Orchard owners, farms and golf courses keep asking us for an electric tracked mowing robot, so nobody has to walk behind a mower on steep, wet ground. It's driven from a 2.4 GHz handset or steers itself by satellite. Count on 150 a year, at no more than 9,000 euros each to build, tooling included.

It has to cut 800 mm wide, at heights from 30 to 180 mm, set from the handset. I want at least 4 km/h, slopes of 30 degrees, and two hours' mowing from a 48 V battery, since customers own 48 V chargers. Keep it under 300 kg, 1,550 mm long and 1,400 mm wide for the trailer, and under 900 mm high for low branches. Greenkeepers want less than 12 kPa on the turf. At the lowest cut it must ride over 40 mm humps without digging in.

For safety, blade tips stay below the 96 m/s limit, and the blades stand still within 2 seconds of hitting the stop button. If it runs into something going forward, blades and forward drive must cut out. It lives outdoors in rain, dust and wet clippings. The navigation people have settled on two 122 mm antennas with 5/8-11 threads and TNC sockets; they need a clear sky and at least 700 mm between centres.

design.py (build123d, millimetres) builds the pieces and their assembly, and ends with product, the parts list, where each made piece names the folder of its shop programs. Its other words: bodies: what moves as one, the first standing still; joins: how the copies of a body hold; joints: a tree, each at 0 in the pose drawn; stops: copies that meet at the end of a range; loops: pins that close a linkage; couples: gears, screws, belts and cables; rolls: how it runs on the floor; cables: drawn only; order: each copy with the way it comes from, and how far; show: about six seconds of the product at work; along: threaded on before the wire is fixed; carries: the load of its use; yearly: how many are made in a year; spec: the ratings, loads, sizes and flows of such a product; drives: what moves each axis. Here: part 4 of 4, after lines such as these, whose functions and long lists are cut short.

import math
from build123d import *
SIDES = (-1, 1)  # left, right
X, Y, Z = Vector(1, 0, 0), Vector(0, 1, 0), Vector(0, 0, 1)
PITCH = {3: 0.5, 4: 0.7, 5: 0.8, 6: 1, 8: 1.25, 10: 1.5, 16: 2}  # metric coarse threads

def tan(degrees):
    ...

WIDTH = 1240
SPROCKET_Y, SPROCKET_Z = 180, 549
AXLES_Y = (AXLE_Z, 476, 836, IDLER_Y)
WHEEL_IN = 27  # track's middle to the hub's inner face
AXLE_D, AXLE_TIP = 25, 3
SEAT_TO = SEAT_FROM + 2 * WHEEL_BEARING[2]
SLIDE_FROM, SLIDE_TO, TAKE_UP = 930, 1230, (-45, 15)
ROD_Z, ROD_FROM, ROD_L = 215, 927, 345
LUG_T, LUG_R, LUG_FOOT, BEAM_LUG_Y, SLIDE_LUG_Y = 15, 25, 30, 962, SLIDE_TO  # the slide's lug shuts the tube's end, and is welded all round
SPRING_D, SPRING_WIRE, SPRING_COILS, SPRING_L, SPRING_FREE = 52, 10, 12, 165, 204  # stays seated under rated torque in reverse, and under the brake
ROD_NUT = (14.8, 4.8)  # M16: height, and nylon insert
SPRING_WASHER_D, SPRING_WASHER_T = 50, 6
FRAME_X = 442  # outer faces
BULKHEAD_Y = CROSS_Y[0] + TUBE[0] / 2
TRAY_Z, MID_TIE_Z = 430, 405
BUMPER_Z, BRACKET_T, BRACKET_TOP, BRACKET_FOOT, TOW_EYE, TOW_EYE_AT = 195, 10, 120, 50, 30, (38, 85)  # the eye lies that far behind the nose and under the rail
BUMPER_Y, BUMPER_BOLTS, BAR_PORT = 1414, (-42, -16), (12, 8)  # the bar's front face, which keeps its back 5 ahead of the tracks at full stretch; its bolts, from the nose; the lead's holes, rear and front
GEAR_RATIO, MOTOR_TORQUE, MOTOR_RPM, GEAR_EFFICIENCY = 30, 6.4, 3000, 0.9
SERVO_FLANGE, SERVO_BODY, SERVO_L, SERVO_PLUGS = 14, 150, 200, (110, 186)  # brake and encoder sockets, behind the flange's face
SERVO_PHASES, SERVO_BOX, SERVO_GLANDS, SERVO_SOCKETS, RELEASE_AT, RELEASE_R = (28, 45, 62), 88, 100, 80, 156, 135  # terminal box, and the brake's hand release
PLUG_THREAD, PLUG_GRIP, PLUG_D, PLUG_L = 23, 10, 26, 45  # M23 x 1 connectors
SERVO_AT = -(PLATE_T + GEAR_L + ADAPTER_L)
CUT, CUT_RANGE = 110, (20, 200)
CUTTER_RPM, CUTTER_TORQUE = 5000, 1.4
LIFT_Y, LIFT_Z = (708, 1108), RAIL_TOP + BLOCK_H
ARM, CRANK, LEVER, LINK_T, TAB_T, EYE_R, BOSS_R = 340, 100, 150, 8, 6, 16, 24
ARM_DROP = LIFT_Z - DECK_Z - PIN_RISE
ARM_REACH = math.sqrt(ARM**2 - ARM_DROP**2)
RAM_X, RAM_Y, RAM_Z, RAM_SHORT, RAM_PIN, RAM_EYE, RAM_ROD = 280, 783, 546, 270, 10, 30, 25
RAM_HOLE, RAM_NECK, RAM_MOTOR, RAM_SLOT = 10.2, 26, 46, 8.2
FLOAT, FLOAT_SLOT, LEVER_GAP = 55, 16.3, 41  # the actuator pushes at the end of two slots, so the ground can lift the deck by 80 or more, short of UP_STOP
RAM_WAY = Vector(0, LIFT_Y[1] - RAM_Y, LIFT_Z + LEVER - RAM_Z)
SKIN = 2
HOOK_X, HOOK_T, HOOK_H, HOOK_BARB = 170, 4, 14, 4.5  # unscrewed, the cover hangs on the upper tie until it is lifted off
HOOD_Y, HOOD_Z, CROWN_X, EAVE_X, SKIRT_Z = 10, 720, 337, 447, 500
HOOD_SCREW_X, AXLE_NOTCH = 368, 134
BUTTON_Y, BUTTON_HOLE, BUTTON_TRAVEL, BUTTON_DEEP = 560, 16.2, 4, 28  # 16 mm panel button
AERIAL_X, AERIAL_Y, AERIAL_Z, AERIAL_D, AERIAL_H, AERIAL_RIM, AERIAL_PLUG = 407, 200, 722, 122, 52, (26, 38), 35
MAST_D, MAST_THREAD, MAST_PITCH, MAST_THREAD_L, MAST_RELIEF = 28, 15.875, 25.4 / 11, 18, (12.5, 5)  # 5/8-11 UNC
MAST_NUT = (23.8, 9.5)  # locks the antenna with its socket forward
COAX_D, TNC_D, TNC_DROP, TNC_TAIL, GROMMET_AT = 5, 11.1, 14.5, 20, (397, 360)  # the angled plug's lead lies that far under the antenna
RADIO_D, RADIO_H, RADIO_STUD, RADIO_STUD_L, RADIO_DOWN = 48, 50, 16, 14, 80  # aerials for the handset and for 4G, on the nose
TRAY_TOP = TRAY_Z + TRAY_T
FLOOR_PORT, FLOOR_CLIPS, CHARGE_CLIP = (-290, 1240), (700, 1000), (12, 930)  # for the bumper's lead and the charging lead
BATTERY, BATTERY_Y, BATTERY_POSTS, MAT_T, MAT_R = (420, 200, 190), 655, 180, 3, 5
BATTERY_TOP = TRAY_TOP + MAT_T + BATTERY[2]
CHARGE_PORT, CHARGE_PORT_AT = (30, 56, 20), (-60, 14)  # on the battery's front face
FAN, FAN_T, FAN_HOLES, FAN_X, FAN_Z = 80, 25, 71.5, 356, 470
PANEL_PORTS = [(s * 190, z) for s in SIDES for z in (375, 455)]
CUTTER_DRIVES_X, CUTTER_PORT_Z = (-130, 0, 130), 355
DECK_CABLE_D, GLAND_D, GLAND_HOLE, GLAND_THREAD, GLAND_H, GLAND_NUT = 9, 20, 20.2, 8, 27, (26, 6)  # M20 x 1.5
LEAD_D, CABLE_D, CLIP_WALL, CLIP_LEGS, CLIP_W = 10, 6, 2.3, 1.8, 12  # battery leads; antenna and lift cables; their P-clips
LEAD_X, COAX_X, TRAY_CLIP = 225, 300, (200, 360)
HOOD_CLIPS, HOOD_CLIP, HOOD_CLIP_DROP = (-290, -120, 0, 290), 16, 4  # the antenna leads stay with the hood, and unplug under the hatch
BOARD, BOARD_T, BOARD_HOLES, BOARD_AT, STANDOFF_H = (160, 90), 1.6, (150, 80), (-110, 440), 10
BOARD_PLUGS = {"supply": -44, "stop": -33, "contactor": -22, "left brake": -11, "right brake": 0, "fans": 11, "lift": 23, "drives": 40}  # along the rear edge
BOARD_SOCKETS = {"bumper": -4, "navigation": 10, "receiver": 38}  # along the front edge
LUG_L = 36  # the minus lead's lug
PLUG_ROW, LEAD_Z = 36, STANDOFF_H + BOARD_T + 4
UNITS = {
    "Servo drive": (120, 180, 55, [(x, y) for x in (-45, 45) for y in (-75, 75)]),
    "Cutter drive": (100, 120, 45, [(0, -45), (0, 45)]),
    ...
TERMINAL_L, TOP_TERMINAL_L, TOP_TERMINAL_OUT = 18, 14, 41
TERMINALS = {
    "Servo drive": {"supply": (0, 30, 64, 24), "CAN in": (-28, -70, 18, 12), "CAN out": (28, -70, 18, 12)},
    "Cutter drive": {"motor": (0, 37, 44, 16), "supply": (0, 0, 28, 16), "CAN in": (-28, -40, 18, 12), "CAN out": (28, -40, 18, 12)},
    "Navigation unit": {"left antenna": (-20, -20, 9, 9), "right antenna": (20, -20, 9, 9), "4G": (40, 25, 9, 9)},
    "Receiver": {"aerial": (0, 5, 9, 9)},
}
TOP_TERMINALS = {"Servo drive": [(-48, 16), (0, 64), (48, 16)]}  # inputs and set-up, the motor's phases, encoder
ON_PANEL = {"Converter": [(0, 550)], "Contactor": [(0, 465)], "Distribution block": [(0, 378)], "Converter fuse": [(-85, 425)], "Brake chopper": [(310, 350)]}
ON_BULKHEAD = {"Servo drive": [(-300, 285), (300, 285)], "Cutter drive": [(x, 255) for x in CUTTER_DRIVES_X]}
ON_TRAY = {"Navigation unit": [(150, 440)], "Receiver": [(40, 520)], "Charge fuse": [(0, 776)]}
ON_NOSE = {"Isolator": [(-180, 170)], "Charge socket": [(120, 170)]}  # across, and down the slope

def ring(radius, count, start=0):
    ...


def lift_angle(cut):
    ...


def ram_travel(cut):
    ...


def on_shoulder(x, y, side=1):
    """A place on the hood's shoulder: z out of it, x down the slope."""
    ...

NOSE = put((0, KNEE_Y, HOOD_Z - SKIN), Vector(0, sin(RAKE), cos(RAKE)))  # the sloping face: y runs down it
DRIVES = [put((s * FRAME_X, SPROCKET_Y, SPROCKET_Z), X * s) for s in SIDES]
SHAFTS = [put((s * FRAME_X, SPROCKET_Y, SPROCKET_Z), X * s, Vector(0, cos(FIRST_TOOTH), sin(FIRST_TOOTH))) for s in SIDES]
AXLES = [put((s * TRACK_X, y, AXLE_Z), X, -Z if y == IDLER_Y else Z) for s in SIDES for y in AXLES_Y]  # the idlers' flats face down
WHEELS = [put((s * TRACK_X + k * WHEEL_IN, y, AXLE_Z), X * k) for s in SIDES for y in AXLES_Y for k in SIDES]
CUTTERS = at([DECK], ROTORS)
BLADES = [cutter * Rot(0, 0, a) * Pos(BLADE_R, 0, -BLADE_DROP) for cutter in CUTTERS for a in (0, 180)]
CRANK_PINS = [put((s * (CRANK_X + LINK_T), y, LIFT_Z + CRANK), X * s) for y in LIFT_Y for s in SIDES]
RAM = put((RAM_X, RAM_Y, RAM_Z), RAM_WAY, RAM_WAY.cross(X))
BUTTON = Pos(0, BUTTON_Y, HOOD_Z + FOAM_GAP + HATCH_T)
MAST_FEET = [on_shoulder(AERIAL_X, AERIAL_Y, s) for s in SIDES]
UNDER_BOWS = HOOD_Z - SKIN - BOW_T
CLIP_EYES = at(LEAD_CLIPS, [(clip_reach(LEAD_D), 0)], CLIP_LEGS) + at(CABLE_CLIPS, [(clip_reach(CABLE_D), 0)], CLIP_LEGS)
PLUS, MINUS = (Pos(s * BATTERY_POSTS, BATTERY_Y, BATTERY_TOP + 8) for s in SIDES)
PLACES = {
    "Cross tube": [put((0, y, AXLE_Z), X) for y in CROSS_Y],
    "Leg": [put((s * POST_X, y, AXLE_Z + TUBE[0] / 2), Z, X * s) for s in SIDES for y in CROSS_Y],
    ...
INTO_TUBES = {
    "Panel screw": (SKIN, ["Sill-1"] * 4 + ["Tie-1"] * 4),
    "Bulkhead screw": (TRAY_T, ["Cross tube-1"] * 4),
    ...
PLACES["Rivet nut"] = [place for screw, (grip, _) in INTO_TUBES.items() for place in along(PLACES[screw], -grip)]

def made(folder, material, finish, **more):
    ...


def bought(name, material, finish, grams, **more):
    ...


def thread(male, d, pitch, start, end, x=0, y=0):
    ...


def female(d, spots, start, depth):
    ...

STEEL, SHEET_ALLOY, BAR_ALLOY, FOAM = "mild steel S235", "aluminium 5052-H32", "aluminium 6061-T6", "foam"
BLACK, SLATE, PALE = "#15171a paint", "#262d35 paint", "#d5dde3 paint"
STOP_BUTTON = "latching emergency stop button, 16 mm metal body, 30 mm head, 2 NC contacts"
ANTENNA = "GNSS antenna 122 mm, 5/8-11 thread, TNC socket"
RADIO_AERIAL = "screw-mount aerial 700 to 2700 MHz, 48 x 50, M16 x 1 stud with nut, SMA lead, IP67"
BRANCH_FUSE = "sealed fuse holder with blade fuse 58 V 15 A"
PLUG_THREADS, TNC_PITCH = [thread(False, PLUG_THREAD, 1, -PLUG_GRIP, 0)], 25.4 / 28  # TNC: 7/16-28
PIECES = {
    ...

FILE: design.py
    "Distribution block": bought("two-pole distribution block 48 V 200 A with fuses 2 x 60 A, 3 x 25 A and 30 A", "PA6", "white plastic", 380, threads=female(5, UNITS["Distribution block"][3], 0, 10)),
    "Converter fuse": bought(BRANCH_FUSE, "PA6", "black plastic", 35, threads=female(5, UNITS["Converter fuse"][3], 0, 10)),
    "Brake chopper": bought("brake chopper 48 V with its 2.2 ohm resistor, opens at 58 V, 1.5 kW for 20 s, overheat signal", "aluminium", "black paint", 520, threads=female(5, UNITS["Brake chopper"][3], 0, 10)),
    "Servo drive": bought("servo drive 48 V, 50 A rated, 120 A peak, encoder, stop and limit inputs, CAN", "aluminium", "black paint", 1100, threads=female(5, UNITS["Servo drive"][3], 0, 10)),
    "Cutter drive": bought("brushless motor driver 48 V 25 A, Hall inputs, braking, stop input, CAN", "aluminium", "aluminium", 450, threads=female(5, UNITS["Cutter drive"][3], 0, 10)),
    "Navigation unit": bought("dual-antenna RTK navigation unit with inertial sensor, 4G and Wi-Fi, 24 V 5 W, CAN", "aluminium", "grey paint", 420, threads=female(5, UNITS["Navigation unit"][3], 0, 10)),
    "Receiver": bought("radio receiver 2.4 GHz, 5 V, serial output, SMA aerial socket", "ABS", "black plastic", 25, threads=female(5, UNITS["Receiver"][3], 0, 10)),
    "Charge fuse": bought(BRANCH_FUSE, "PA6", "black plastic", 35, threads=female(5, UNITS["Charge fuse"][3], 0, 10)),
    "Isolator": bought("battery isolator switch 48 V 200 A", "PA6", "red plastic", 220, threads=female(5, UNITS["Isolator"][3], 0, 10)),
    "Charge socket": bought("charging socket 58 V 20 A with cap, IP67", "PA6", "black plastic", 70, threads=female(5, UNITS["Charge socket"][3], 0, 10)),
    "Switchgear screw": {"bought": "ISO7380 M5x10", "finish": "zinc steel"},
    "Drive screw": {"bought": "ISO7380 M5x12", "finish": "zinc steel"},
    "Radio screw": {"bought": "ISO7380 M5x12", "finish": "zinc steel"},
    "Nose unit screw": {"bought": "ISO7380 M5x10", "finish": "zinc steel"},
    "Battery mat": made("battery_mat", "rubber EPDM", "black rubber"),
    "Battery": bought("LiFePO4 battery 48 V 50 Ah with protection board (BMS 150 A) and thermistor", "steel", "#2f86b8 paint", 23500, threads=female(8, ring(BATTERY_POSTS, 2), BATTERY[2] + 8, -16)),
    "Battery strap": made("battery_strap", STEEL, "zinc steel"),
    "Battery cushion": made("battery_cushion", FOAM, "black rubber"),
    "Battery chock": made("battery_chock", STEEL, "zinc steel"),
    "Strap screw": {"bought": "ISO7380 M6x12", "finish": "zinc steel"},
    "Strap nut": {"bought": "CLINCH M6"},
    "Main fuse": bought("battery terminal fuse 58 V 150 A", "copper and ceramic", "red plastic", 60),
    "Battery lug": bought("crimp cable lug 25 mm2 for M8", "copper", "tin", 18),
    "Terminal screw": {"bought": "ISO4762 M8x16", "finish": "zinc steel"},
    "Terminal boot": bought("push-on insulating cap for an M8 battery terminal", "rubber", "black rubber", 4),
    "Standoff": {"bought": "STANDOFF M3x10"},
    "Controller board": made("controller_board", "FR4", "green"),
    "Board screw": {"bought": "ISO7380 M3x8", "finish": "zinc steel"},
    "Controller cover": made("controller_cover", SHEET_ALLOY, PALE),
    "Controller screw": {"bought": "ISO7380 M4x10", "finish": "zinc steel"},
    "Controller nut": {"bought": "CLINCH M4"},
    "Lead clip": bought("rubber-lined steel cable clip for 10 mm, 12 wide, hole 5.3", "zinc steel", "zinc steel", 6.4),
    "Cable clip": bought("rubber-lined steel cable clip for 6 mm, 12 wide, hole 5.3", "zinc steel", "zinc steel", 4.8),
    "Clip washer": {"bought": "ISO7089 M5"},
    "Clip screw": {"bought": "ISO7380 M5x8", "finish": "zinc steel"},
    "Clip nut": {"bought": "CLINCH M5"},
    "End cover": made("end_cover", "steel DC01", SLATE),
    "Centre panel": made("centre_panel", "steel DC01", SLATE),
    "Cover hook": made("cover_hook", STEEL, SLATE),
    "Cover washer": bought("large or penny washer M8, 30 x 1.5, zinc steel", "steel", "zinc steel", 8),
    "Cover screw": {"bought": "ISO7380 M8x16", "finish": "zinc steel"},
    "Left wall": made("left_wall", SHEET_ALLOY, PALE),
    "Right wall": made("right_wall", SHEET_ALLOY, PALE),
    "Wall screw": {"bought": "ISO7380 M6x16", "finish": "zinc steel"},
    "Belly pan": made("belly_pan", SHEET_ALLOY, BLACK),
    "Pan screw": {"bought": "ISO7380 M6x16", "finish": "zinc steel"},
    "Front cover": made("front_cover", SHEET_ALLOY, SLATE),
    "Front nut": {"bought": "CLINCH M6"},
    "Front screw": {"bought": "ISO7380 M6x16", "finish": "zinc steel"},
    "Nose screw": {"bought": "ISO7380 M6x10", "finish": "zinc steel"},
    "Radio aerial": bought(RADIO_AERIAL, "ASA and zinc", "black plastic", 120, threads=[thread(True, RADIO_STUD, 1, 0, -RADIO_STUD_L)]),
    "Radio aerial nut": bought(RADIO_AERIAL, "brass", "nickel", 9, threads=[thread(False, RADIO_STUD, 1, 0, 5)]),
    "Hood": made("hood", SHEET_ALLOY, BLACK),
    "Shoulder cover screw": {"bought": "ISO7380 M6x10", "finish": "zinc steel"},
    "Hood screw": {"bought": "ISO7380 M6x10", "finish": "zinc steel"},
    "Hatch standoff": {"bought": "STANDOFF M5x6"},
    "Hatch gasket": made("hatch_gasket", FOAM, "light grey rubber"),
    "Hatch": made("hatch", SHEET_ALLOY, PALE),
    "Hatch screw": {"bought": "ISO7380 M5x10", "finish": "zinc steel"},
    "Stop button body": bought(STOP_BUTTON, "zinc", "chrome", 9, threads=[thread(True, 16, 1, -9.5, -0.5)]),
    "Stop button head": bought(STOP_BUTTON, "pa6", "#d8145a plastic", 7),
    "Stop button nut": bought(STOP_BUTTON, "pa6", "grey plastic", 0.6, threads=[thread(False, 16, 1, 0, 4)]),
    "Stop button contacts": bought(STOP_BUTTON, "pa6", "grey plastic", 6),
    "Antenna post": made("antenna_post", BAR_ALLOY, "anodised aluminium"),
    "Antenna doubler": made("antenna_doubler", STEEL, "zinc steel"),
    "Antenna post screw": {"bought": "ISO7380 M5x16", "finish": "zinc steel"},
    "Antenna nut": bought("thin hexagon nut 5/8-11 UNC, stainless steel", "stainless steel", "stainless steel", 22, threads=[thread(False, MAST_THREAD, MAST_PITCH, 0, MAST_NUT[1])]),
    "Antenna": bought(ANTENNA, "ASA and aluminium", "dark grey plastic", 330, threads=[thread(False, MAST_THREAD, MAST_PITCH, 0, MAST_THREAD_L + 3), thread(True, TNC_D, TNC_PITCH, -2, 6, -AERIAL_PLUG)]),
    "Antenna bumper": bought(ANTENNA, "TPU", "#2f9ad0 plastic", 15),
    "Antenna plug": bought("angled TNC plug for RG58, IP67", "brass", "nickel", 20, threads=[thread(False, TNC_D, TNC_PITCH, -2, 4)]),
    "Hood grommet": bought("split grommet, EPDM, 16 mm hole, 5 mm bore, 2 mm groove", "rubber", "black rubber", 1.8),
    "Hood clip": bought("self-adhesive nylon cable clip for 5 mm, base 16 x 16", "pa6", "black plastic", 0.6),
    "Spring washer": made("spring_washer", "structural steel S355", "zinc steel"),
}


def every(*pieces):
    return [f"{piece}-{k + 1}" for piece in pieces for k in range(len(PLACES[piece]))]


def share(k, parts, *pieces):
    """The k-th of so many equal shares of each piece's copies."""
    return [name for piece in pieces for name in every(piece)[k * len(PLACES[piece]) // parts:(k + 1) * len(PLACES[piece]) // parts]]


def point(place):
    return list(place.position)


def joined(how, first, second):
    """Each copy of the first piece to its share of the second's."""
    return [[name, other, how] for k, name in enumerate(every(first)) for other in share(k, len(PLACES[first]), second)]


def hinge(name, on, moves, place, axis=X, **more):
    return {"name": name, "type": "hinge", "on": on, "moves": moves, "at": point(place), "axis": list(axis), **more}


def rod_nut(name, hand, place, **more):
    return {"name": name, "type": "screw", "on": f"{hand} slide", "moves": name, "at": point(place), "axis": list(-Y), "pitch": PITCH[16], **more}


HANDS = ("left", "right")
WHEEL_NAMES = [f"{hand} wheel {n + 1} {face}" for hand, faces in zip(HANDS, (("outer", "inner"), ("inner", "outer"))) for n in range(len(AXLES_Y)) for face in faces]
CUTTER_NAMES = ("left cutter", "middle cutter", "right cutter")
LIFT_RANGE = sorted(lift_angle(cut) for cut in CUT_RANGE)
RAM_RANGE = [ram_travel(cut) for cut in CUT_RANGE]
NUT_TURNS = [360 * mm / PITCH[16] for mm in TAKE_UP]
NUT_ROOM = SLIDE_LUG_Y - SPRING_L - SPRING_WASHER_T - sum(ROD_NUT) - ROD_NUT[0] - BEAM_LUG_Y - LUG_T  # between the tension nut and the collar nut
TRACK_TORQUE = MOTOR_TORQUE * GEAR_RATIO * GEAR_EFFICIENCY

bodies = {
    "frame": every("Cross tube"),
    "rear lift shaft": share(0, 2, "Lift shaft", "Bell crank", "Pillow block ring", "Grub screw") + share(0, 4, "Pivot bush") + share(2, 4, "Pivot screw", "Pivot nut"),
    "front lift shaft": share(1, 2, "Lift shaft", "Bell crank", "Pillow block ring", "Grub screw") + every("Lift lever") + share(1, 4, "Pivot bush") + share(3, 4, "Pivot screw", "Pivot nut"),
    "deck": every("Deck", "Deck rib", "Skid", "Flap", "Flap strip", "Flap screw", "Flap nut", "Cutter motor", "Cutter motor screw", "Cutter plug") + share(0, 2, "Pivot screw", "Pivot nut"),
    "actuator housing": every("Actuator pin", "Actuator housing") + ["Pin nut-1"],
    "actuator rod": every("Actuator rod", "Float pin", "Float bush") + ["Pin nut-2"],
    "stop button": every("Stop button head"),
}
joints = [
    hinge("rear lift shaft", "frame", "rear lift shaft", Pos(0, LIFT_Y[0], LIFT_Z), range=LIFT_RANGE),
    hinge("front lift shaft", "frame", "front lift shaft", Pos(0, LIFT_Y[1], LIFT_Z), range=LIFT_RANGE),
    hinge("deck", "rear lift shaft", "deck", Pos(0, LIFT_Y[0] - ARM_REACH, LIFT_Z - ARM_DROP)),
    # The deck's weight keeps the slots' ends on the bushes; a hump under the skids lifts it, and the slots slide over them
    {"name": "float", "type": "turn-slide", "on": "front lift shaft", "moves": "actuator rod", "at": [RAM_X, LIFT_Y[1], LIFT_Z + LEVER], "axis": list(-Y), "about": list(X),
     "range": [0, FLOAT], "after": {"lift": RAM_RANGE[0]}, "holds_by": "load"},
    {"name": "lift", "type": "slide", "on": "actuator rod", "moves": "actuator housing", "at": point(RAM), "axis": list(-RAM_WAY.normalized()), "range": RAM_RANGE, "after": {"float.slide": 0}},
    {"name": "stop button", "type": "slide", "on": "frame", "moves": "stop button", "at": point(BUTTON), "axis": list(-Z), "range": [0, BUTTON_TRAVEL]},
]
loops = [
    {"between": ["deck", "front lift shaft"], "at": [0, LIFT_Y[1] - ARM_REACH, LIFT_Z - ARM_DROP], "axis": list(X)},
    {"between": ["actuator housing", "frame"], "at": point(RAM), "axis": list(X)},
]
drives = [{"joint": "lift", "by": ["Actuator housing-1", "Actuator rod-1"], "rated": 2500, "peak": 2500, "speed": 9, "brake": True}]  # no brake, but a screw that locks itself
couples, stops = [], [{"joint": "float.slide", "at": end, "between": ["Float bush-1", "Lift lever-1"]} for end in (0, FLOAT)]
for k, hand in enumerate(HANDS):
    n = k + 1
    bodies[f"{hand} sprocket"] = share(k, 2, "Sprocket", "Sprocket bolt", "Drive shaft", "Shaft plug", "Shaft circlip", "Shaft bearing inner ring", "Bearing spacer", "Reducer output", "Reducer key")
    bodies[f"{hand} motor rotor"] = share(k, 2, "Servo rotor", "Servo key", "Reducer input")
    bodies[f"{hand} slide"] = share(k, 2, "Slide", "Wear strip", "Slide lug", "Tension rod", "Recoil spring", "Stop sleeve", "Spring washer", "Collar nut", "Keeper nut") + share(4 * k + 3, 8, "Axle", "Axle screw", "Wheel bearing inner ring", "Wheel circlip")
    bodies[f"{hand} tension nut"] = [f"Tension nut-{n}"]
    bodies[f"{hand} lock nut"] = [f"Lock nut-{n}"]
    bodies[f"{hand} tie rod"] = [f"Tie rod-{n}", f"Pivot bush-{n + 4}", f"Pivot bush-{n + 6}"]
    joints += [
        hinge(f"{hand} track", "frame", f"{hand} sprocket", SHAFTS[k], -X),
        hinge(f"{hand} motor", "frame", f"{hand} motor rotor", DRIVES[k], -X),
        {"name": f"{hand} tension", "type": "slide", "on": "frame", "moves": f"{hand} slide", "at": point(AXLES[4 * k + 3]), "axis": list(Y), "range": list(TAKE_UP),  # back to fit a track, forward as it stretches
         "after": {f"{hand} tension nut": NUT_TURNS[0], f"{hand} lock nut": NUT_TURNS[1]}, "holds_by": [f"Tension nut-{n}", f"Beam lug-{n}"]},
        rod_nut(f"{hand} tension nut", hand, PLACES["Tension nut"][k], range=[-360 * NUT_ROOM / PITCH[16], 0]),
        rod_nut(f"{hand} lock nut", hand, PLACES["Lock nut"][k], range=[0, 360 * (BEAM_LUG_Y - ROD_FROM) / PITCH[16]], comes_out=True),
        hinge(f"{hand} tie rod", "rear lift shaft", f"{hand} tie rod", CRANK_PINS[k]),
    ]
    loops.append({"between": [f"{hand} tie rod", "front lift shaft"], "at": point(CRANK_PINS[k + 2]), "axis": list(X)})
    couples.append({"follows": f"{hand} motor", "drive": f"{hand} track", "ratio": GEAR_RATIO, "between": [f"Reducer input-{n}", f"Reducer output-{n}"], "unit": True})
    stops += [{"joint": f"{hand} tension", "at": end, "between": [f"Slide-{n}", f"Stop screw-{n}"]} for end in TAKE_UP]
    drives.append({"joint": f"{hand} track", "by": [f"Servo motor-{n}", f"Servo rotor-{n}"], "rated": round(TRACK_TORQUE), "peak": round(2.3 * TRACK_TORQUE), "speed": 6 * MOTOR_RPM / GEAR_RATIO, "brake": True})
for k, name in enumerate(WHEEL_NAMES):
    side, idler = k // 8, k % 8 > 5
    bodies[name] = share(k, 16, "Wheel", "Wheel seal", "Wheel bearing outer ring", "Hub cap", "Hub cap screw")
    joints.append(hinge(name, f"{HANDS[side]} slide" if idler else "frame", name, WHEELS[k], -X))
    couples.append({"follows": name, "drive": f"{HANDS[side]} track", "between": [f"Wheel-{k + 1}", f"Sprocket-{side + 1}"], "belt": f"Track-{side + 1}"})
for k, name in enumerate(CUTTER_NAMES):
    bodies[name] = share(k, 3, "Cutter rotor", "Cutter key", "Cutter hub", "Blade carrier", "Carrier screw", "Hub washer", "Hub screw", "Blade bush", "Blade screw", "Blade nut")
    joints.append(hinge(name, "deck", name, CUTTERS[k], -Z))  # clockwise from above, which tightens the hub screw
    drives.append({"joint": name, "by": [f"Cutter motor-{k + 1}", f"Cutter rotor-{k + 1}"], "rated": CUTTER_TORQUE, "peak": round(1.3 * CUTTER_TORQUE, 1), "speed": 6 * CUTTER_RPM})
for k, place in enumerate(BLADES):
    bodies[f"blade {k + 1}"] = [f"Blade-{k + 1}"]
    joints.append(hinge(f"blade {k + 1}", CUTTER_NAMES[k // 2], f"blade {k + 1}", place, Z))

# All seams are MIG welds. Each screw without a lock nut goes in with medium thread locker, the battery's terminal screws excepted.
# Tightening: M5 4 N m, M6 6 N m, M8 20 N m, M10 30 N m on aluminium and 45 N m on steel.
joins = [
    *[[f"Cross tube-{k % 2 + 1}", f"{piece}-{k + 1}", "weld"] for piece in ("Leg", "Frame pad") for k in range(4)],
    *[[f"Leg-{k + 1}", f"Frame pad-{k + 1}", "weld"] for k in range(4)],
    *joined("weld", "Rail", "Leg"), *joined("weld", "Rail", "Post"), *joined("weld", "Rail", "Rear post"), *joined("weld", "Rear post", "Drive plate"),
    *[[f"Drive plate-{k + 1}", f"Post-{2 * k + 1}", "weld"] for k in range(2)],
    *[[tube, end, "weld"] for tube, ends in (("Sill-1", every("Rear post") + share(0, 2, "Cover boss")), ("Tie-1", every("Rear post") + share(1, 2, "Cover boss")), ("Tie-2", ["Post-1", "Post-3"]),
                                             ("Tie-3", ["Post-2", "Post-4", "Actuator tab-1"]), ("Tie-4", every("Rail"))) for end in ends],
    *joined("weld", "Rail", "Bumper bracket"), *joined("weld", "Bumper bar", "Bumper lug"),
    *joined("weld", "Track beam", "Outrigger"), *joined("weld", "Outrigger", "Outrigger flange"), *joined("weld", "Track beam", "Beam lug"), *joined("weld", "Track beam", "Stop nut"),
    *joined("weld", "Slide", "Slide lug"), *joined("weld", "Slide lug", "Stop sleeve"), *joined("glue", "Slide", "Wear strip"),  # epoxy, after plating
    *joined("weld", "Lift shaft", "Bell crank"), *[["Lift shaft-2", lever, "weld"] for lever in every("Lift lever")], *joined("weld", "Deck", "Deck rib"), *joined("weld", "Deck", "Skid"),
    *joined("weld", "End cover", "Centre panel"), *joined("weld", "End cover", "Cover hook"),
    *joined("press", "Wheel", "Wheel bearing outer ring"), *joined("press", "Wheel", "Wheel seal"), *joined("press", "Terminal screw", "Terminal boot"),
    *joined("press", "Drive shaft", "Shaft bearing inner ring"), *joined("press", "Axle housing", "Shaft seal"), *joined("press", "Drive shaft", "Shaft plug"),
    *joined("glue", "Equipment tray", "Battery mat"), *joined("glue", "Battery strap", "Battery cushion"), *joined("glue", "Hood", "Hatch gasket"), *joined("glue", "Hood", "Hood clip"),  # self-adhesive
    *[[tube, nut, "crimp"] for tube, nut in zip([tube for _, tubes in INTO_TUBES.values() for tube in tubes], every("Rivet nut"))],
    *[[f"Bell crank-{k + 1}", f"Pivot bush-{k + 1}", "press"] for k in range(4)], *[[f"Tie rod-{k % 2 + 1}", f"Pivot bush-{k + 5}", "press"] for k in range(4)],
    *joined("press", "Switch panel", "Fan nut"), *joined("press", "Equipment tray", "Strap nut"), *joined("press", "Equipment tray", "Controller nut"), *joined("press", "Equipment tray", "Standoff"),
    *joined("press", "Front cover", "Front nut"), *joined("press", "Hood", "Hatch standoff"), *joined("press", "Bay floor", "Floor nut"),
    ["Equipment tray-1", "Clip nut-1", "press"], *[["Bay floor-1", nut, "press"] for nut in every("Clip nut")[1:]],
]


def step(copies, way=None, travel=120):
    return {"put": copies, **({"from": list(way), "travel": travel} if way else {})}


def steps(way, *pieces, travel=120):
    return [step(every(piece), way, travel) for piece in pieces]


def part_steps(k, parts, way, *pieces, travel=120):
    return [step(share(k, parts, piece), way, travel) for piece in pieces]


def group(name, inside, way=None, travel=None, path=None):
    """Built aside, then put in as one."""
    return [{"group": name, "steps": inside}, {"put": [f"@{name}"], "path": [list(move) for move in path]} if path else step([f"@{name}"], way, travel)]


def outward(place):
    return Plane(place).z_dir


BAR_NUTS = [nut for nut, tube in zip(every("Rivet nut"), [tube for _, tubes in INTO_TUBES.values() for tube in tubes]) if tube == "Bumper bar-1"]


def frame_order():
    order = [step(["Cross tube-1"]), *[step([f"Leg-{n}"], Z, 200) for n in (1, 3)], step(every("Rail"), Z), step(["Leg-2", "Leg-4"], -Z, 250), step(["Cross tube-2"], -Z)]
    order += [*steps(-Y, "Rear post", "Sill"), *steps(Z, "Post", travel=350), step(["Tie-4"], Y), step(["Tie-1", "Tie-2", "Tie-3"], Z, 350), *steps(-Y, "Cover boss"), *steps(Z, "Actuator tab", travel=300)]
    order += steps(-Z, "Bumper bracket")
    for k, s in enumerate(SIDES):
        order += part_steps(k, 2, X * s, "Drive plate", "Frame pad")
    for way in (X, -X, Y, Z, -Z):
        order.append(step([nut for nut, place in zip(every("Rivet nut"), PLACES["Rivet nut"]) if outward(place).dot(way) > 0.99 and nut not in BAR_NUTS], way, 30))
    return order


def lift_order():
    order = []
    for k, name in enumerate(("rear lift shaft", "front lift shaft")):
        inside = [step([f"Lift shaft-{k + 1}"])] + [step([lever], X, 200) for lever in every("Lift lever")] * k
        inside += [step([f"Bell crank-{2 * k + j + 1}"], X * s, 200) for j, s in enumerate(SIDES)]
        inside += [step([f"Pivot bush-{2 * k + j + 1}"], X * -s, 30) for j, s in enumerate(SIDES)]
        inside += [step(share(2 * k + j, 4, "Pillow block", "Pillow block ring"), X * s) for j, s in enumerate(SIDES)]
        inside += [step([f"Grub screw-{n + 1}"], outward(PLACES["Grub screw"][n]), 60) for n in range(4 * k, 4 * k + 4)]
        order += group(name, inside, path=[Z * 40, Y * (-50 if k == 0 else 150), Z * 600])
    order += steps(-Z, "Block bolt", travel=300) + steps(Z, "Block washer", "Block nut", travel=400)
    order += group("floor", [step(["Bay floor-1"]), *steps(-Y, "Floor nut", travel=30), step(every("Clip nut")[1:], -Z), *steps(Z, "Floor grommet")], Z, 400)
    for k, s in enumerate(SIDES):
        order += group(f"{HANDS[k]} tie rod", [step([f"Tie rod-{k + 1}"]), step([f"Pivot bush-{k + 5}", f"Pivot bush-{k + 7}"], X * -s, 30)], Z, 300)
        order += [step([f"Pivot screw-{k + 5}", f"Pivot screw-{k + 7}"], X * s, 200), {"put": [f"Pivot nut-{k + 5}", f"Pivot nut-{k + 7}"], "path": [list(X * -s * 11), list(Z * 300)]}]
    return order


def deck_order():
    inside = [step(["Deck-1"]), *steps(Z, "Deck rib"), *steps(-Z, "Skid"), *[step(share(k, 3, "Cutter motor", "Cutter rotor"), Z, 200) for k in range(3)], *steps(-Z, "Cutter motor screw"), *steps(X, "Cutter key", travel=20)]
    inside += steps(-Z, "Cutter hub") + steps(-Y, "Cutter plug", travel=30)
    for k, name in enumerate(CUTTER_NAMES):
        inside += group(name, [step([f"Blade carrier-{k + 1}"]), *part_steps(k, 3, -Z, "Blade", "Blade bush", "Blade screw"), *part_steps(k, 3, Z, "Blade nut")], -Z, 120)
    inside += steps(-Z, "Carrier screw", "Hub washer", "Hub screw")
    for k, s in enumerate(SIDES):
        inside += part_steps(k, 2, Y * s, "Flap", "Flap strip", "Flap screw") + part_steps(k, 2, Y * -s, "Flap nut", travel=20)
    order = group("deck", inside, -Z, 300)
    for k, s in enumerate(SIDES):
        order += [step([f"Pivot screw-{k + 1}", f"Pivot screw-{k + 3}"], X * s, 200), {"put": [f"Pivot nut-{k + 1}", f"Pivot nut-{k + 3}"], "path": [list(X * -s * 20), list(Z * 70), list(Y * 1000)]}]
    return order

def bay_order():
    order = group("tray", [step(["Equipment tray-1"]), *steps(-Z, "Strap nut", "Controller nut", "Standoff"), step(["Clip nut-1"], -Z)], Z, 600)
    order += steps(Y, "Bulkhead screw", "Floor screw", "Deck cable gland", travel=40) + steps(-Y, "Gland nut", travel=40) + steps(Z, "Tray screw", travel=300)
    order += [{"put": [bush], "path": [list(X * -s * 10), list(Z * 300)]} for bush, s in zip(every("Float bush"), SIDES)]
    order += [step(every("Actuator housing", "Actuator rod"), Z, 300), *steps(X, "Actuator pin", "Float pin", travel=75), *steps(-X, "Pin nut", travel=30)]
    order += [{"put": every(name), "path": [list(-Y * 120), list(Z * 600)]} for name in ON_BULKHEAD] + steps(Y, "Drive screw", travel=30)
    order += steps(Z, *ON_TRAY, travel=300) + steps(-Z, "Radio screw") + steps(Z, "Controller board", "Board screw", "Controller cover", "Controller screw", travel=300)
    inside = [step(["Switch panel-1"]), *steps(Y, "Fan nut"), *steps(-Y, "Panel grommet", "Fan", "Fan screw", *ON_PANEL), *steps(Y, "Switchgear screw")]
    return order + group("switch panel", inside, path=[Y * 80, Z * 500]) + steps(Y, "Panel screw", travel=40)


def drive_order(k, out):
    one = lambda *pieces: share(k, 2, *pieces)
    motor = [step(one("Servo motor", "Servo rotor")), step(one("Servo key"), Y, 30)]
    inside = [step(one("Reducer case", "Reducer output", "Reducer input")), step(one("Reducer key"), Plane(SHAFTS[k]).x_dir, 30), *group(f"{HANDS[k]} motor", motor, -out, 100), step(one("Servo screw"), -out, 250)]
    order = group(f"{HANDS[k]} gear motor", inside, path=[-out * 70, Z * 300]) + part_steps(k, 2, out, "Reducer screw", travel=200) + part_steps(k, 2, Y, "Servo plug", travel=30)
    outer, inner = (share(2 * k + j, 4, "Shaft bearing outer ring", "Shaft bearing inner ring") for j in range(2))
    inside = [step(one("Axle housing")), step(outer, -out), *part_steps(k, 2, -out, "Housing circlip"), *part_steps(k, 2, out, "Shaft seal", "Drive shaft"),
              *part_steps(k, 2, -out, "Bearing spacer"), step(inner, -out), *part_steps(k, 2, -out, "Shaft circlip"), *part_steps(k, 2, out, "Shaft plug")]
    return order + group(f"{HANDS[k]} axle housing", inside, out, 200) + part_steps(k, 2, out, "Housing screw", "Sprocket", "Sprocket bolt", travel=200)


def track_order(k, out):
    inside = [step([f"Track beam-{k + 1}"]), *part_steps(k, 2, -out, "Outrigger", "Outrigger flange"), *part_steps(k, 2, Z, "Beam lug"), *part_steps(k, 2, -Z, "Stop nut")]
    order = group(f"{HANDS[k]} track frame", inside, out, 200) + part_steps(k, 2, out, "Outrigger screw", travel=200)
    strips = [{"put": [f"Wear strip-{n + 1}"], "path": [list(outward(PLACES["Wear strip"][n]) * 5), list(-Y * 200)]} for n in range(4 * k, 4 * k + 4)]
    order += group(f"{HANDS[k]} slide", [step([f"Slide-{k + 1}"]), *part_steps(k, 2, Y, "Slide lug"), *part_steps(k, 2, -Y, "Stop sleeve"), *strips, *part_steps(k, 2, -Y, "Recoil spring", travel=200)], Y, 400)
    order += part_steps(k, 2, -Z, "Stop screw")
    *wheel_screws, idler_screw = share(k, 2, "Axle screw")
    order += part_steps(k, 2, out, "Axle") + [step(wheel_screws, Z, 60), step([idler_screw], -Z, 60)]
    order += part_steps(k, 2, Z, "Spring washer", "Collar nut", "Tension nut", travel=60)
    order += part_steps(k, 2, Y, "Tension rod", "Keeper nut", travel=450) + part_steps(k, 2, -Y, "Lock nut", travel=60)
    for n in range(8 * k, 8 * k + 8):
        way, rings = outward(WHEELS[n]), [share(2 * n + j, 32, "Wheel bearing outer ring", "Wheel bearing inner ring") for j in range(2)]
        order += group(WHEEL_NAMES[n], [step([f"Wheel-{n + 1}"]), *[step(pair, way, 50) for pair in ([f"Wheel seal-{n + 1}"], *rings)]], path=[way * (SEAT_TO + AXLE_TIP - WHEEL_IN + 0.5), -Z * 300])
    for s in SIDES:
        wheels = [n for n in range(8 * k, 8 * k + 8) if outward(WHEELS[n]).X * s > 0]
        order += [step([name for n in wheels for name in share(n, 16, piece)], X * s, travel) for piece, travel in (("Wheel circlip", 15), ("Hub cap", 15), ("Hub cap screw", 17))]
    return order


def cover_order():
    order = steps(Z, "Battery mat", "Battery", "Battery chock", travel=350)
    for k, hand in enumerate(HANDS):
        order += group(f"{hand} battery strap", [step([f"Battery strap-{k + 1}"]), *part_steps(k, 2, -Z, "Battery cushion", travel=250)], Z, 350)
    order += steps(Z, "Strap screw", "Main fuse", "Battery lug", "Terminal screw", "Terminal boot", travel=350) + steps(Z, "Hood bow")
    order += [step(every("Bow screw")[k::2], X * -s, 40) for k, s in enumerate(SIDES)]
    for copies in (every("Lead clip", "Cable clip"), every("Clip washer"), every("Clip screw")):  # under the bows, then on the tray and the floor
        order += [step([name for name, eye in zip(copies, CLIP_EYES) if outward(eye).dot(way) > 0], way, 30) for way in (-Z, Z)]
    nose = outward(NOSE)
    order += group("front cover", [step(["Front cover-1"]), *steps(-Z, "Front nut", travel=30), *steps(-nose, *ON_NOSE, travel=60), *steps(nose, "Nose unit screw", "Radio aerial"),
                                   *steps(-nose, "Radio aerial nut", travel=30)], Y, 350) + steps(Y, "Front screw", "Nose screw")
    order += group("bumper", [step(["Bumper bar-1"]), *steps(-Y, "Bumper lug", "Bar grommet"), step(BAR_NUTS, Y, 30)], Y, 250)
    for k, s in enumerate(SIDES):
        order += part_steps(k, 2, X * -s, "Bumper bolt") + [{"put": share(k, 2, "Bumper nut"), "path": [list(X * s * 18), list(-Z * 200)]}]
    order += steps(Y, "Contact edge", "Edge screw")
    order += group("end cover", [step(["End cover-1"]), *steps(Y, "Centre panel", "Cover hook")], path=[Z * HOOK_BARB, -Y * 120]) + steps(-Y, "Cover washer", "Cover screw")
    inside = [step(["Hood-1"]), *steps(-Z, "Hatch standoff", "Hood clip"), *steps(Z, "Hatch gasket")]
    for k in range(2):
        way = outward(MAST_FEET[k])
        inside += part_steps(k, 2, way, "Hood grommet", "Antenna post") + part_steps(k, 2, -way, "Antenna doubler", "Antenna post screw", travel=40) + part_steps(k, 2, Z, "Antenna nut")
        inside += [step(share(k, 2, "Antenna", "Antenna bumper"), Z), {"put": share(k, 2, "Antenna plug"), "path": [list(-Z * 8), list(Y * 60)]}]
    order += group("hood", inside, Z, 300) + steps(Z, "Hood screw")
    order += [step(share(k, 2, "Shoulder cover screw"), outward(on_shoulder(HOOD_SCREW_X, 0, s)), 40) for k, s in enumerate(SIDES)]
    inside = [step(["Hatch-1"]), step(every("Stop button body", "Stop button head"), Z), *steps(-Z, "Stop button nut", "Stop button contacts")]
    return order + group("hatch", inside, Z, 120) + steps(Z, "Hatch screw")


order = frame_order() + lift_order() + bay_order() + deck_order()
for k, s in enumerate(SIDES):
    order += track_order(k, X * s)
order += steps(-Z, "Belly pan", "Pan screw", travel=200)
for k, s in enumerate(SIDES):
    order += [{"put": [f"{HANDS[k].title()} wall-1"], "path": [list(-Y * 5), list(Z * 600)]}, *part_steps(k, 2, X * s, "Wall screw", travel=20), *drive_order(k, X * s)]
order += [{"put": every("Track"), "in_place": "wound"}]  # an endless band, levered over the wheels while the slide is drawn back
order += cover_order()


def lead(d, colour, *corners):
    """A cable along these corners, each rounded to three and a half diameters. A corner is a point of the frame, or (body, point)."""
    owners, spots = zip(*[corner if isinstance(corner, tuple) and len(corner) == 2 else ("frame", corner) for corner in corners])
    spots = [spot.position if isinstance(spot, Location) else Vector(spot) for spot in spots]
    ways = [(b - a).normalized() for a, b in zip(spots, spots[1:])]
    through = [(owners[0], spots[0], ways[0])]
    for body, spot, before, after in zip(owners[1:], spots[1:], ways, ways[1:]):
        reach = 3.5 * d * tan(before.get_angle(after) / 2)
        through += [(body, spot - before * reach, before), (body, spot + after * reach, after)]
    through.append((owners[-1], spots[-1], ways[-1]))
    kept = [p for p, q in zip(through, through[1:]) if (q[1] - p[1]).length > 2] + through[-1:]
    return {"d": d, "finish": f"{colour} rubber", "through": [[body, list(spot), list(way)] for body, spot, way in kept]}


def face(unit, side, y, up=0):
    """A terminal on the left or right face of a unit on the switch panel."""
    (x, z), = ON_PANEL[unit]
    return (x + side * UNITS[unit][0] / 2, y, z + up)


def terminal(unit, k, name, aside=0, out=0):
    """The mouth of a terminal on a unit's k-th copy, or a point that far in front of it."""
    x, y, _, _ = TERMINALS[unit][name]
    return (PLACES[unit][k] * Pos(x + aside, y, UNITS[unit][2] + TERMINAL_L + out)).position


def plugged(unit, k, name, out, aside=0):
    """A lead's last two corners: in front of a terminal, and its mouth."""
    return terminal(unit, k, name, aside, out), terminal(unit, k, name, aside)


def in_nose(x, down):
    return (NOSE * Pos(x, down, -24)).position


def board_lead(d, colour, plug, turn_y, *corners, aside=0):
    x = BOARD_AT[0] + BOARD_PLUGS[plug] + aside
    return lead(d, colour, (x, BOARD_AT[1] - PLUG_ROW, BOARD_LEADS), (x, turn_y, BOARD_LEADS), *corners)


BOARD_LEADS = TRAY_Z + LEAD_Z
PORT_X, (LOW_PORT, HIGH_PORT) = PANEL_PORTS[-1][0], (z for _, z in PANEL_PORTS[:2])
GAP_Y, DROP_Y, DROP_X = 84, 272, 183  # behind the switch panel; ahead of the motors, between their plugs and terminal boxes
PLUGS_Y, GLANDS_Y = SPROCKET_Y + SERVO_SOCKETS + PLUG_L - PLUG_GRIP, SPROCKET_Y + SERVO_GLANDS
LEADS_Z, CABLES_Z, COAX_Z = UNDER_BOWS - CLIP_WALL - LEAD_D / 2, UNDER_BOWS - CLIP_WALL - CABLE_D / 2, HOOD_Z - SKIN - HOOD_CLIP_DROP
ON_FLOOR_Z, CHARGE_Z = TRAY_Z + CLIP_WALL + CABLE_D / 2, TRAY_TOP + MAT_T + CHARGE_PORT_AT[1]
ON_TRAY_Z = TRAY_TOP + CLIP_WALL + CABLE_D / 2
(ISOLATOR_X, ISOLATOR_DOWN), (SOCKET_X, SOCKET_DOWN) = ON_NOSE["Isolator"][0], ON_NOSE["Charge socket"][0]
ISOLATOR_END = ISOLATOR_DOWN - UNITS["Isolator"][1] / 2
SERVO_DRIVE_X, SERVO_DRIVE_Z = ON_BULKHEAD["Servo drive"][1]
SERVO_DRIVE_TOP, TOP_TERMINALS_Y = SERVO_DRIVE_Z + UNITS["Servo drive"][1] / 2 + TOP_TERMINAL_L, BULKHEAD_Y - TOP_TERMINAL_OUT + 1
BRAKE_X, ENCODER_X = (FRAME_X + SERVO_AT - z for z in SERVO_PLUGS)
(FUSE_X, FUSE_Y), (FUSE_W, FUSE_H, _, _) = ON_TRAY["Charge fuse"][0], UNITS["Charge fuse"]
CONVERTER_FOOT, BLOCK_TOP = (ON_PANEL[unit][0][1] + s * UNITS[unit][1] / 2 for s, unit in zip(SIDES, ("Converter", "Distribution block")))
NAV_X, NAV_Y = ON_TRAY["Navigation unit"][0]
RAM_GLAND = RAM * Pos(-RAM_MOTOR, 0, RAM_NECK - 11)

# Rails
#   48 V, 150 A: LiFePO4 battery -> terminal fuse -> isolator -> contactor -> fused distribution block, and back to the battery, in 25 mm2.
#       Each servo drive takes at most 45 A from it and each cutter drive 19 A: 150 A with the converter.
#       The brake chopper hangs on the block (30 A fuse, 2 x 2.5 mm2) and burns what a full or disconnected battery can't take back.
#   48 V, 8 A: the contactor's live side -> 15 A fuse beside it -> converter, in 1.5 mm2, so the controller runs with the drives cut.
#   58 V, 10 A: charging socket -> 15 A fuse beside the battery's charging port -> battery, in 2 x 2.5 mm2.
#   24 V, 6.3 A at most: converter -> controller board, in 2 x 0.75 mm2. There the lift has a 7.5 A fuse of its own, and all else one of 5 A.
#   5 V and 3.3 V, 0.5 A: regulators on the controller board, for its logic and the receiver.
# Loads and inputs
#   2 track motors, 50 A rated and 115 A peak in the windings: a servo drive each (10 mm2 in, three single cores of 10 mm2 out); its encoder on a screened lead to the same drive.
#   2 track brakes, 24 V 0.8 A: a switch each on the board; they hold when it lets go, and open by hand under the hatch.
#   3 cutter motors, 19 A rated and 25 A peak: a cutter drive each (2 x 2.5 mm2 in; phases and Hall sensors in one cable out, with a loop for the deck's stroke and a plug at the motor).
#   Lift actuator, 24 V 4 A: reversing relays on the board, with a shunt and its amplifier (0.4 V an ampere) by which the controller cuts it off at 5 A; its position sensor in the same cable.
#   2 fans, 24 V 0.1 A: one switch on the board.
#   Stop button: one contact feeds the brakes, the lift's relays, the stop inputs of all five drives and the relay that holds the contactor; the other goes to the controller.
#   Contact edge: its contact follows the stop button's, and feeds the cutter drives' stop inputs, the servo drives' forward limits and an input of the controller. The robot can still back off.
#   Brake chopper's overheat signal: a lead to an input of the right servo drive, which reports it by CAN; the controller then stops the robot on its brakes.
#   All five drives and the navigation unit: CAN, with the two stop lines in the same cable. Receiver: serial.
#   2 antennas and the 4G and Wi-Fi aerial: coaxial leads to the navigation unit. The handset's aerial: a coaxial lead to the receiver.
cables = [
    lead(LEAD_D, "orange", PLUS * Pos(0, 43, 11), (-BATTERY_POSTS, 725, BATTERY_TOP + 19), (-BATTERY_POSTS, 775, LEADS_Z), (-BATTERY_POSTS, 900, LEADS_Z),
         in_nose(ISOLATOR_X + 15, 85), in_nose(ISOLATOR_X + 15, ISOLATOR_END)),
    lead(LEAD_D, "orange", in_nose(ISOLATOR_X - 15, ISOLATOR_END), in_nose(ISOLATOR_X - 15, 70), (-LEAD_X, 880, LEADS_Z), (-LEAD_X, DROP_Y, LEADS_Z), (-DROP_X, DROP_Y, 600), (-DROP_X, DROP_Y, 520),
         (-PORT_X - 6, DROP_Y, HIGH_PORT), (-PORT_X - 6, GAP_Y, HIGH_PORT), face("Contactor", -1, GAP_Y, -10)),
    lead(LEAD_D, "orange", face("Contactor", 1, GAP_Y, 17), (104, GAP_Y, 482), (104, GAP_Y, 402), face("Distribution block", 1, GAP_Y, 24)),
    lead(LEAD_D, "black", MINUS * Pos(0, -LUG_L, 6), (BATTERY_POSTS, 570, BATTERY_TOP + 14), (LEAD_X, 490, LEADS_Z), (LEAD_X, DROP_Y, LEADS_Z),
         (DROP_X, DROP_Y, 600), (DROP_X, DROP_Y, 520), (PORT_X + 6, DROP_Y, HIGH_PORT), (PORT_X + 6, 70, HIGH_PORT), (110, 70, 350), face("Distribution block", 1, 70, -28)),
    lead(LEAD_D, "red", in_nose(SOCKET_X, SOCKET_DOWN - UNITS["Charge socket"][1] / 2), in_nose(SOCKET_X, 85), *[(CHARGE_CLIP[0], y, TRAY_Z + CLIP_WALL + LEAD_D / 2) for y in (1000, 880)],
         *[(CHARGE_CLIP[0], y, CHARGE_Z) for y in (835, FUSE_Y + FUSE_H / 2)]),
    lead(LEAD_D, "red", *[(x, FUSE_Y, CHARGE_Z) for x in (FUSE_X - FUSE_W / 2, CHARGE_PORT_AT[0] + CHARGE_PORT[0] / 2)]),
    lead(4, "red", face("Contactor", -1, 70, -6), (-70, 70, 459), (-70, 70, ON_PANEL["Converter fuse"][0][1] + FUSE_H / 2)),
    lead(4, "red", face("Converter fuse", 1, 70, 6), (66, 70, 431), (66, 70, 490), (66, 82, CONVERTER_FOOT)),
    lead(8, "red", face("Distribution block", 1, 92, -36), face("Brake chopper", -1, 92, -8)),
    lead(4, "black", (44, 99, BLOCK_TOP), (44, 99, CONVERTER_FOOT)),
    lead(8, "blue", face("Distribution block", -1, 86, 0), *[(x, y, LOW_PORT + 3) for x, y in ((8 - PORT_X, 86), (8 - PORT_X, 140), (0, 140))], *plugged("Cutter drive", 1, "supply", 70)),
    board_lead(5, "red", "supply", 300, (9 - PORT_X, 250, HIGH_PORT + 8), (9 - PORT_X, GAP_Y, HIGH_PORT + 8), (9 - PORT_X, GAP_Y, 545), face("Converter", -1, GAP_Y, -5)),
    board_lead(5, "grey", "stop", 356, (-143, 356, 700), (0, 356, 700), BUTTON * Pos(0, -9, 3 - BUTTON_DEEP)),
    board_lead(4, "orange", "contactor", 290, (6 - PORT_X, 200, HIGH_PORT - 10), (6 - PORT_X, 95, HIGH_PORT - 10), face("Contactor", -1, 95, -20)),
    board_lead(5, "grey", "left brake", 345, (-BRAKE_X, 345, SPROCKET_Z), (-BRAKE_X, PLUGS_Y, SPROCKET_Z)),
    board_lead(5, "grey", "right brake", 345, (-110, 345, SPROCKET_Z), (BRAKE_X, 345, SPROCKET_Z), (BRAKE_X, PLUGS_Y, SPROCKET_Z)),
    board_lead(3, "black", "fans", 290, (-101, 150, 430), (-PORT_X - 3, 150, 430), (-PORT_X - 3, 125, HIGH_PORT - 11), (-PORT_X - 3, 92, HIGH_PORT - 11), (FAN / 2 - FAN_X, 92, HIGH_PORT - 11), aside=-1.6),
    board_lead(3, "black", "fans", 150, (PORT_X, 150, HIGH_PORT - 11), (PORT_X, 92, HIGH_PORT - 11), (FAN_X - FAN / 2, 92, HIGH_PORT - 11), aside=1.6),
    board_lead(CABLE_D, "black", "lift", 352, (-87, 352, 500), (20, 352, 500), (100, TRAY_CLIP[1], ON_TRAY_Z), (240, TRAY_CLIP[1], ON_TRAY_Z), (RAM_X, 560, 540),
               ("actuator housing", RAM_GLAND * Pos(0, 0, -70)), ("actuator housing", RAM_GLAND)),
    board_lead(5, "green", "drives", 215, (-70, 215, 170), terminal("Servo drive", 0, "CAN in", out=50) - Z * 45, *plugged("Servo drive", 0, "CAN in", 50)),
    lead(CABLE_D, "yellow", *[(BOARD_AT[0] + BOARD_SOCKETS["bumper"], y, BOARD_LEADS) for y in (BOARD_AT[1] + PLUG_ROW, 530)], (FLOOR_PORT[0], 530, 490),
         *[(FLOOR_PORT[0], y, ON_FLOOR_Z) for y in (610, 1150)], (*FLOOR_PORT, 470), (*FLOOR_PORT, BUMPER_Z), (FLOOR_PORT[0], BUMPER_Y, BUMPER_Z)),
    lead(6, "green", *[(BOARD_AT[0] + BOARD_SOCKETS["navigation"], y, BOARD_LEADS) for y in (BOARD_AT[1] + PLUG_ROW, 545)], *[(NAV_X, y, BOARD_LEADS) for y in (545, NAV_Y + UNITS["Navigation unit"][1] / 2)]),
    lead(4, "grey", *[(BOARD_AT[0] + BOARD_SOCKETS["receiver"], y, BOARD_LEADS) for y in (BOARD_AT[1] + PLUG_ROW, 522)], (ON_TRAY["Receiver"][0][0] - UNITS["Receiver"][0] / 2, 522, BOARD_LEADS)),
]
BUS = [("Servo drive", 0), *[("Cutter drive", k) for k in range(3)], ("Servo drive", 1)]
for one, other in zip(BUS, BUS[1:]):  # CAN, from drive to drive
    start, end = terminal(*one, "CAN out"), terminal(*other, "CAN in")
    cables.append(lead(5, "green", start, (start.X, 240, start.Z), (end.X, 240, end.Z), end))
for k, s in enumerate(SIDES):
    for colour, (x, up, y, aside) in zip(("red", "black")[::s], ((PORT_X + 7, -4.5, 150, 16), (PORT_X, -11.5, 165, -16))):  # block to servo drive: plus is the right pole on both
        cables.append(lead(7, colour, face("Distribution block", s, 86, up - 3), (s * x, 86, LOW_PORT + up), (s * x, y, LOW_PORT + up), *plugged("Servo drive", k, "supply", 45, s * aside)))
    for behind, aside in zip(SERVO_PHASES, (20, 0, -20)):  # motor to servo drive
        x, to = s * (FRAME_X + SERVO_AT - behind), s * (SERVO_DRIVE_X + aside)
        cables.append(lead(7, "orange", (x, GLANDS_Y, SPROCKET_Z), (x, 310, SPROCKET_Z), (x, 310, 500), *[(to, TOP_TERMINALS_Y, z) for z in (425, SERVO_DRIVE_TOP)]))
    encoder_x, plug, grommet = s * SERVO_DRIVE_X + TOP_TERMINALS["Servo drive"][-1][0], PLACES["Antenna plug"][k], PLACES["Hood grommet"][k]
    turn_x, drop_z = (encoder_x, 440) if s > 0 else (-170, 420)  # ahead of the phases on the right, under them on the left
    antenna, stud = terminal("Navigation unit", 0, f"{HANDS[k]} antenna"), PLACES["Radio aerial"][k]
    radio = terminal("Navigation unit", 0, "4G") if s > 0 else terminal("Receiver", 0, "aerial")
    cables += [
        lead(8, "blue", face("Distribution block", s, 86, 8), *[(s * PORT_X, y, LOW_PORT + 11) for y in (86, 170)], *plugged("Cutter drive", 2 * k, "supply", 70)),
        lead(6, "green", (s * ENCODER_X, PLUGS_Y, SPROCKET_Z), (s * ENCODER_X, 326, SPROCKET_Z), (s * ENCODER_X, 326, 485), (turn_x, 326, 485), *[(encoder_x, TOP_TERMINALS_Y, z) for z in (drop_z, SERVO_DRIVE_TOP)]),
        lead(COAX_D, "black", plug * Pos(-TNC_TAIL, 0, -TNC_DROP), (s * AERIAL_X, GROMMET_AT[1], AERIAL_Z - TNC_DROP), grommet * Pos(0, 0, -35), (s * 325, GROMMET_AT[1], COAX_Z),
             (antenna.X, GROMMET_AT[1], COAX_Z), (antenna.X, antenna.Y, 640), antenna),
        lead(CABLE_D, "black", *[stud * Pos(0, 0, -z) for z in (RADIO_STUD_L, 55)], *[(s * COAX_X, y, CABLES_Z) for y in (900, radio.Y)], (s * 250, radio.Y, 600), (radio.X, radio.Y, 600), radio),
    ]
for k, (s, plug) in enumerate(zip((-1, 0, 1), PLACES["Cutter plug"])):
    end, start = (plug * Pos(0, 0, PLUG_L - PLUG_GRIP)).position, terminal("Cutter drive", k, "motor")
    bight = [(s * 290, 480), (s * 150, 480), (s * 150, 580), (end.X, 580)] if s else [(100, 462), (0, 462)]  # slack, lying over the deck
    cables.append(lead(DECK_CABLE_D, "black", start, (start.X, 235, start.Z), *[(start.X, y, CUTTER_PORT_Z) for y in (235, 405)], (bight[0][0], 405, CUTTER_PORT_Z),
                       *[("deck", (*spot, end.Z)) for spot in bight], ("deck", end)))
cables.append(lead(4, "grey", face("Brake chopper", -1, 90, 26), *[(PORT_X + 11, y, LOW_PORT + 1) for y in (90, 135)],
                   *[(SERVO_DRIVE_X + TOP_TERMINALS["Servo drive"][0][0], y, z) for y, z in ((230, 420), (TOP_TERMINALS_Y, 420), (TOP_TERMINALS_Y, SERVO_DRIVE_TOP))]))

product = {
    "name": "Tracked electric mowing robot",
    "yearly": 150,
    "pieces": PIECES,
    "bodies": bodies,
    "joins": joins,
    "joints": joints,
    "loops": loops,
    "couples": couples,
    "stops": stops,
    "drives": drives,
    "cables": cables,
    "order": order,
    "rolls": {"along": list(Y), "wheels": [[WHEEL_NAMES[0], "Wheel-1"]], "driven_by": WHEEL_NAMES[0]},  # it runs on its tracks, and steers by the difference in their speeds
    "show": [
        {"move": {"lift": ram_travel(CUT_RANGE[1]), "float.slide": 0, "left track": -120, "right track": -120}, "seconds": 1.5},
        {"move": {"lift": ram_travel(40), "float.slide": 0, **{name: 720 for name in CUTTER_NAMES}}, "seconds": 1.5},
        {"move": {"lift": ram_travel(40), "float.slide": 0, "left track": 360, "right track": 360, **{name: 3600 for name in CUTTER_NAMES}}, "seconds": 2.5, "steady": True},
        {"move": {"lift": 0, "float.slide": 0}, "seconds": 0.7},  # the deck rises before the tracks run backward
        {"move": {"left track": 0, "right track": 0}, "seconds": 0.8},
    ],
    "carries": [{"on": ["Equipment tray-1"], "newtons": 700}],  # the battery, at 3 g
    "spec": {
        "size": [WIDTH, 1449, None],
        "grams": 265000, "volts": 48, "watts": 1100, "run_hours": 2,  # watts: the mean draw while it mows
        "work": [{"drive": "lift", "by": "motor", "out": "rear lift shaft", "travel": LIFT_RANGE[1] - LIFT_RANGE[0], "newtons": 150000, "rated": 2500}],
        "loads": [{"joint": f"{hand} track", "newton_metres": round(TRACK_TORQUE)} for hand in HANDS],
    },
}
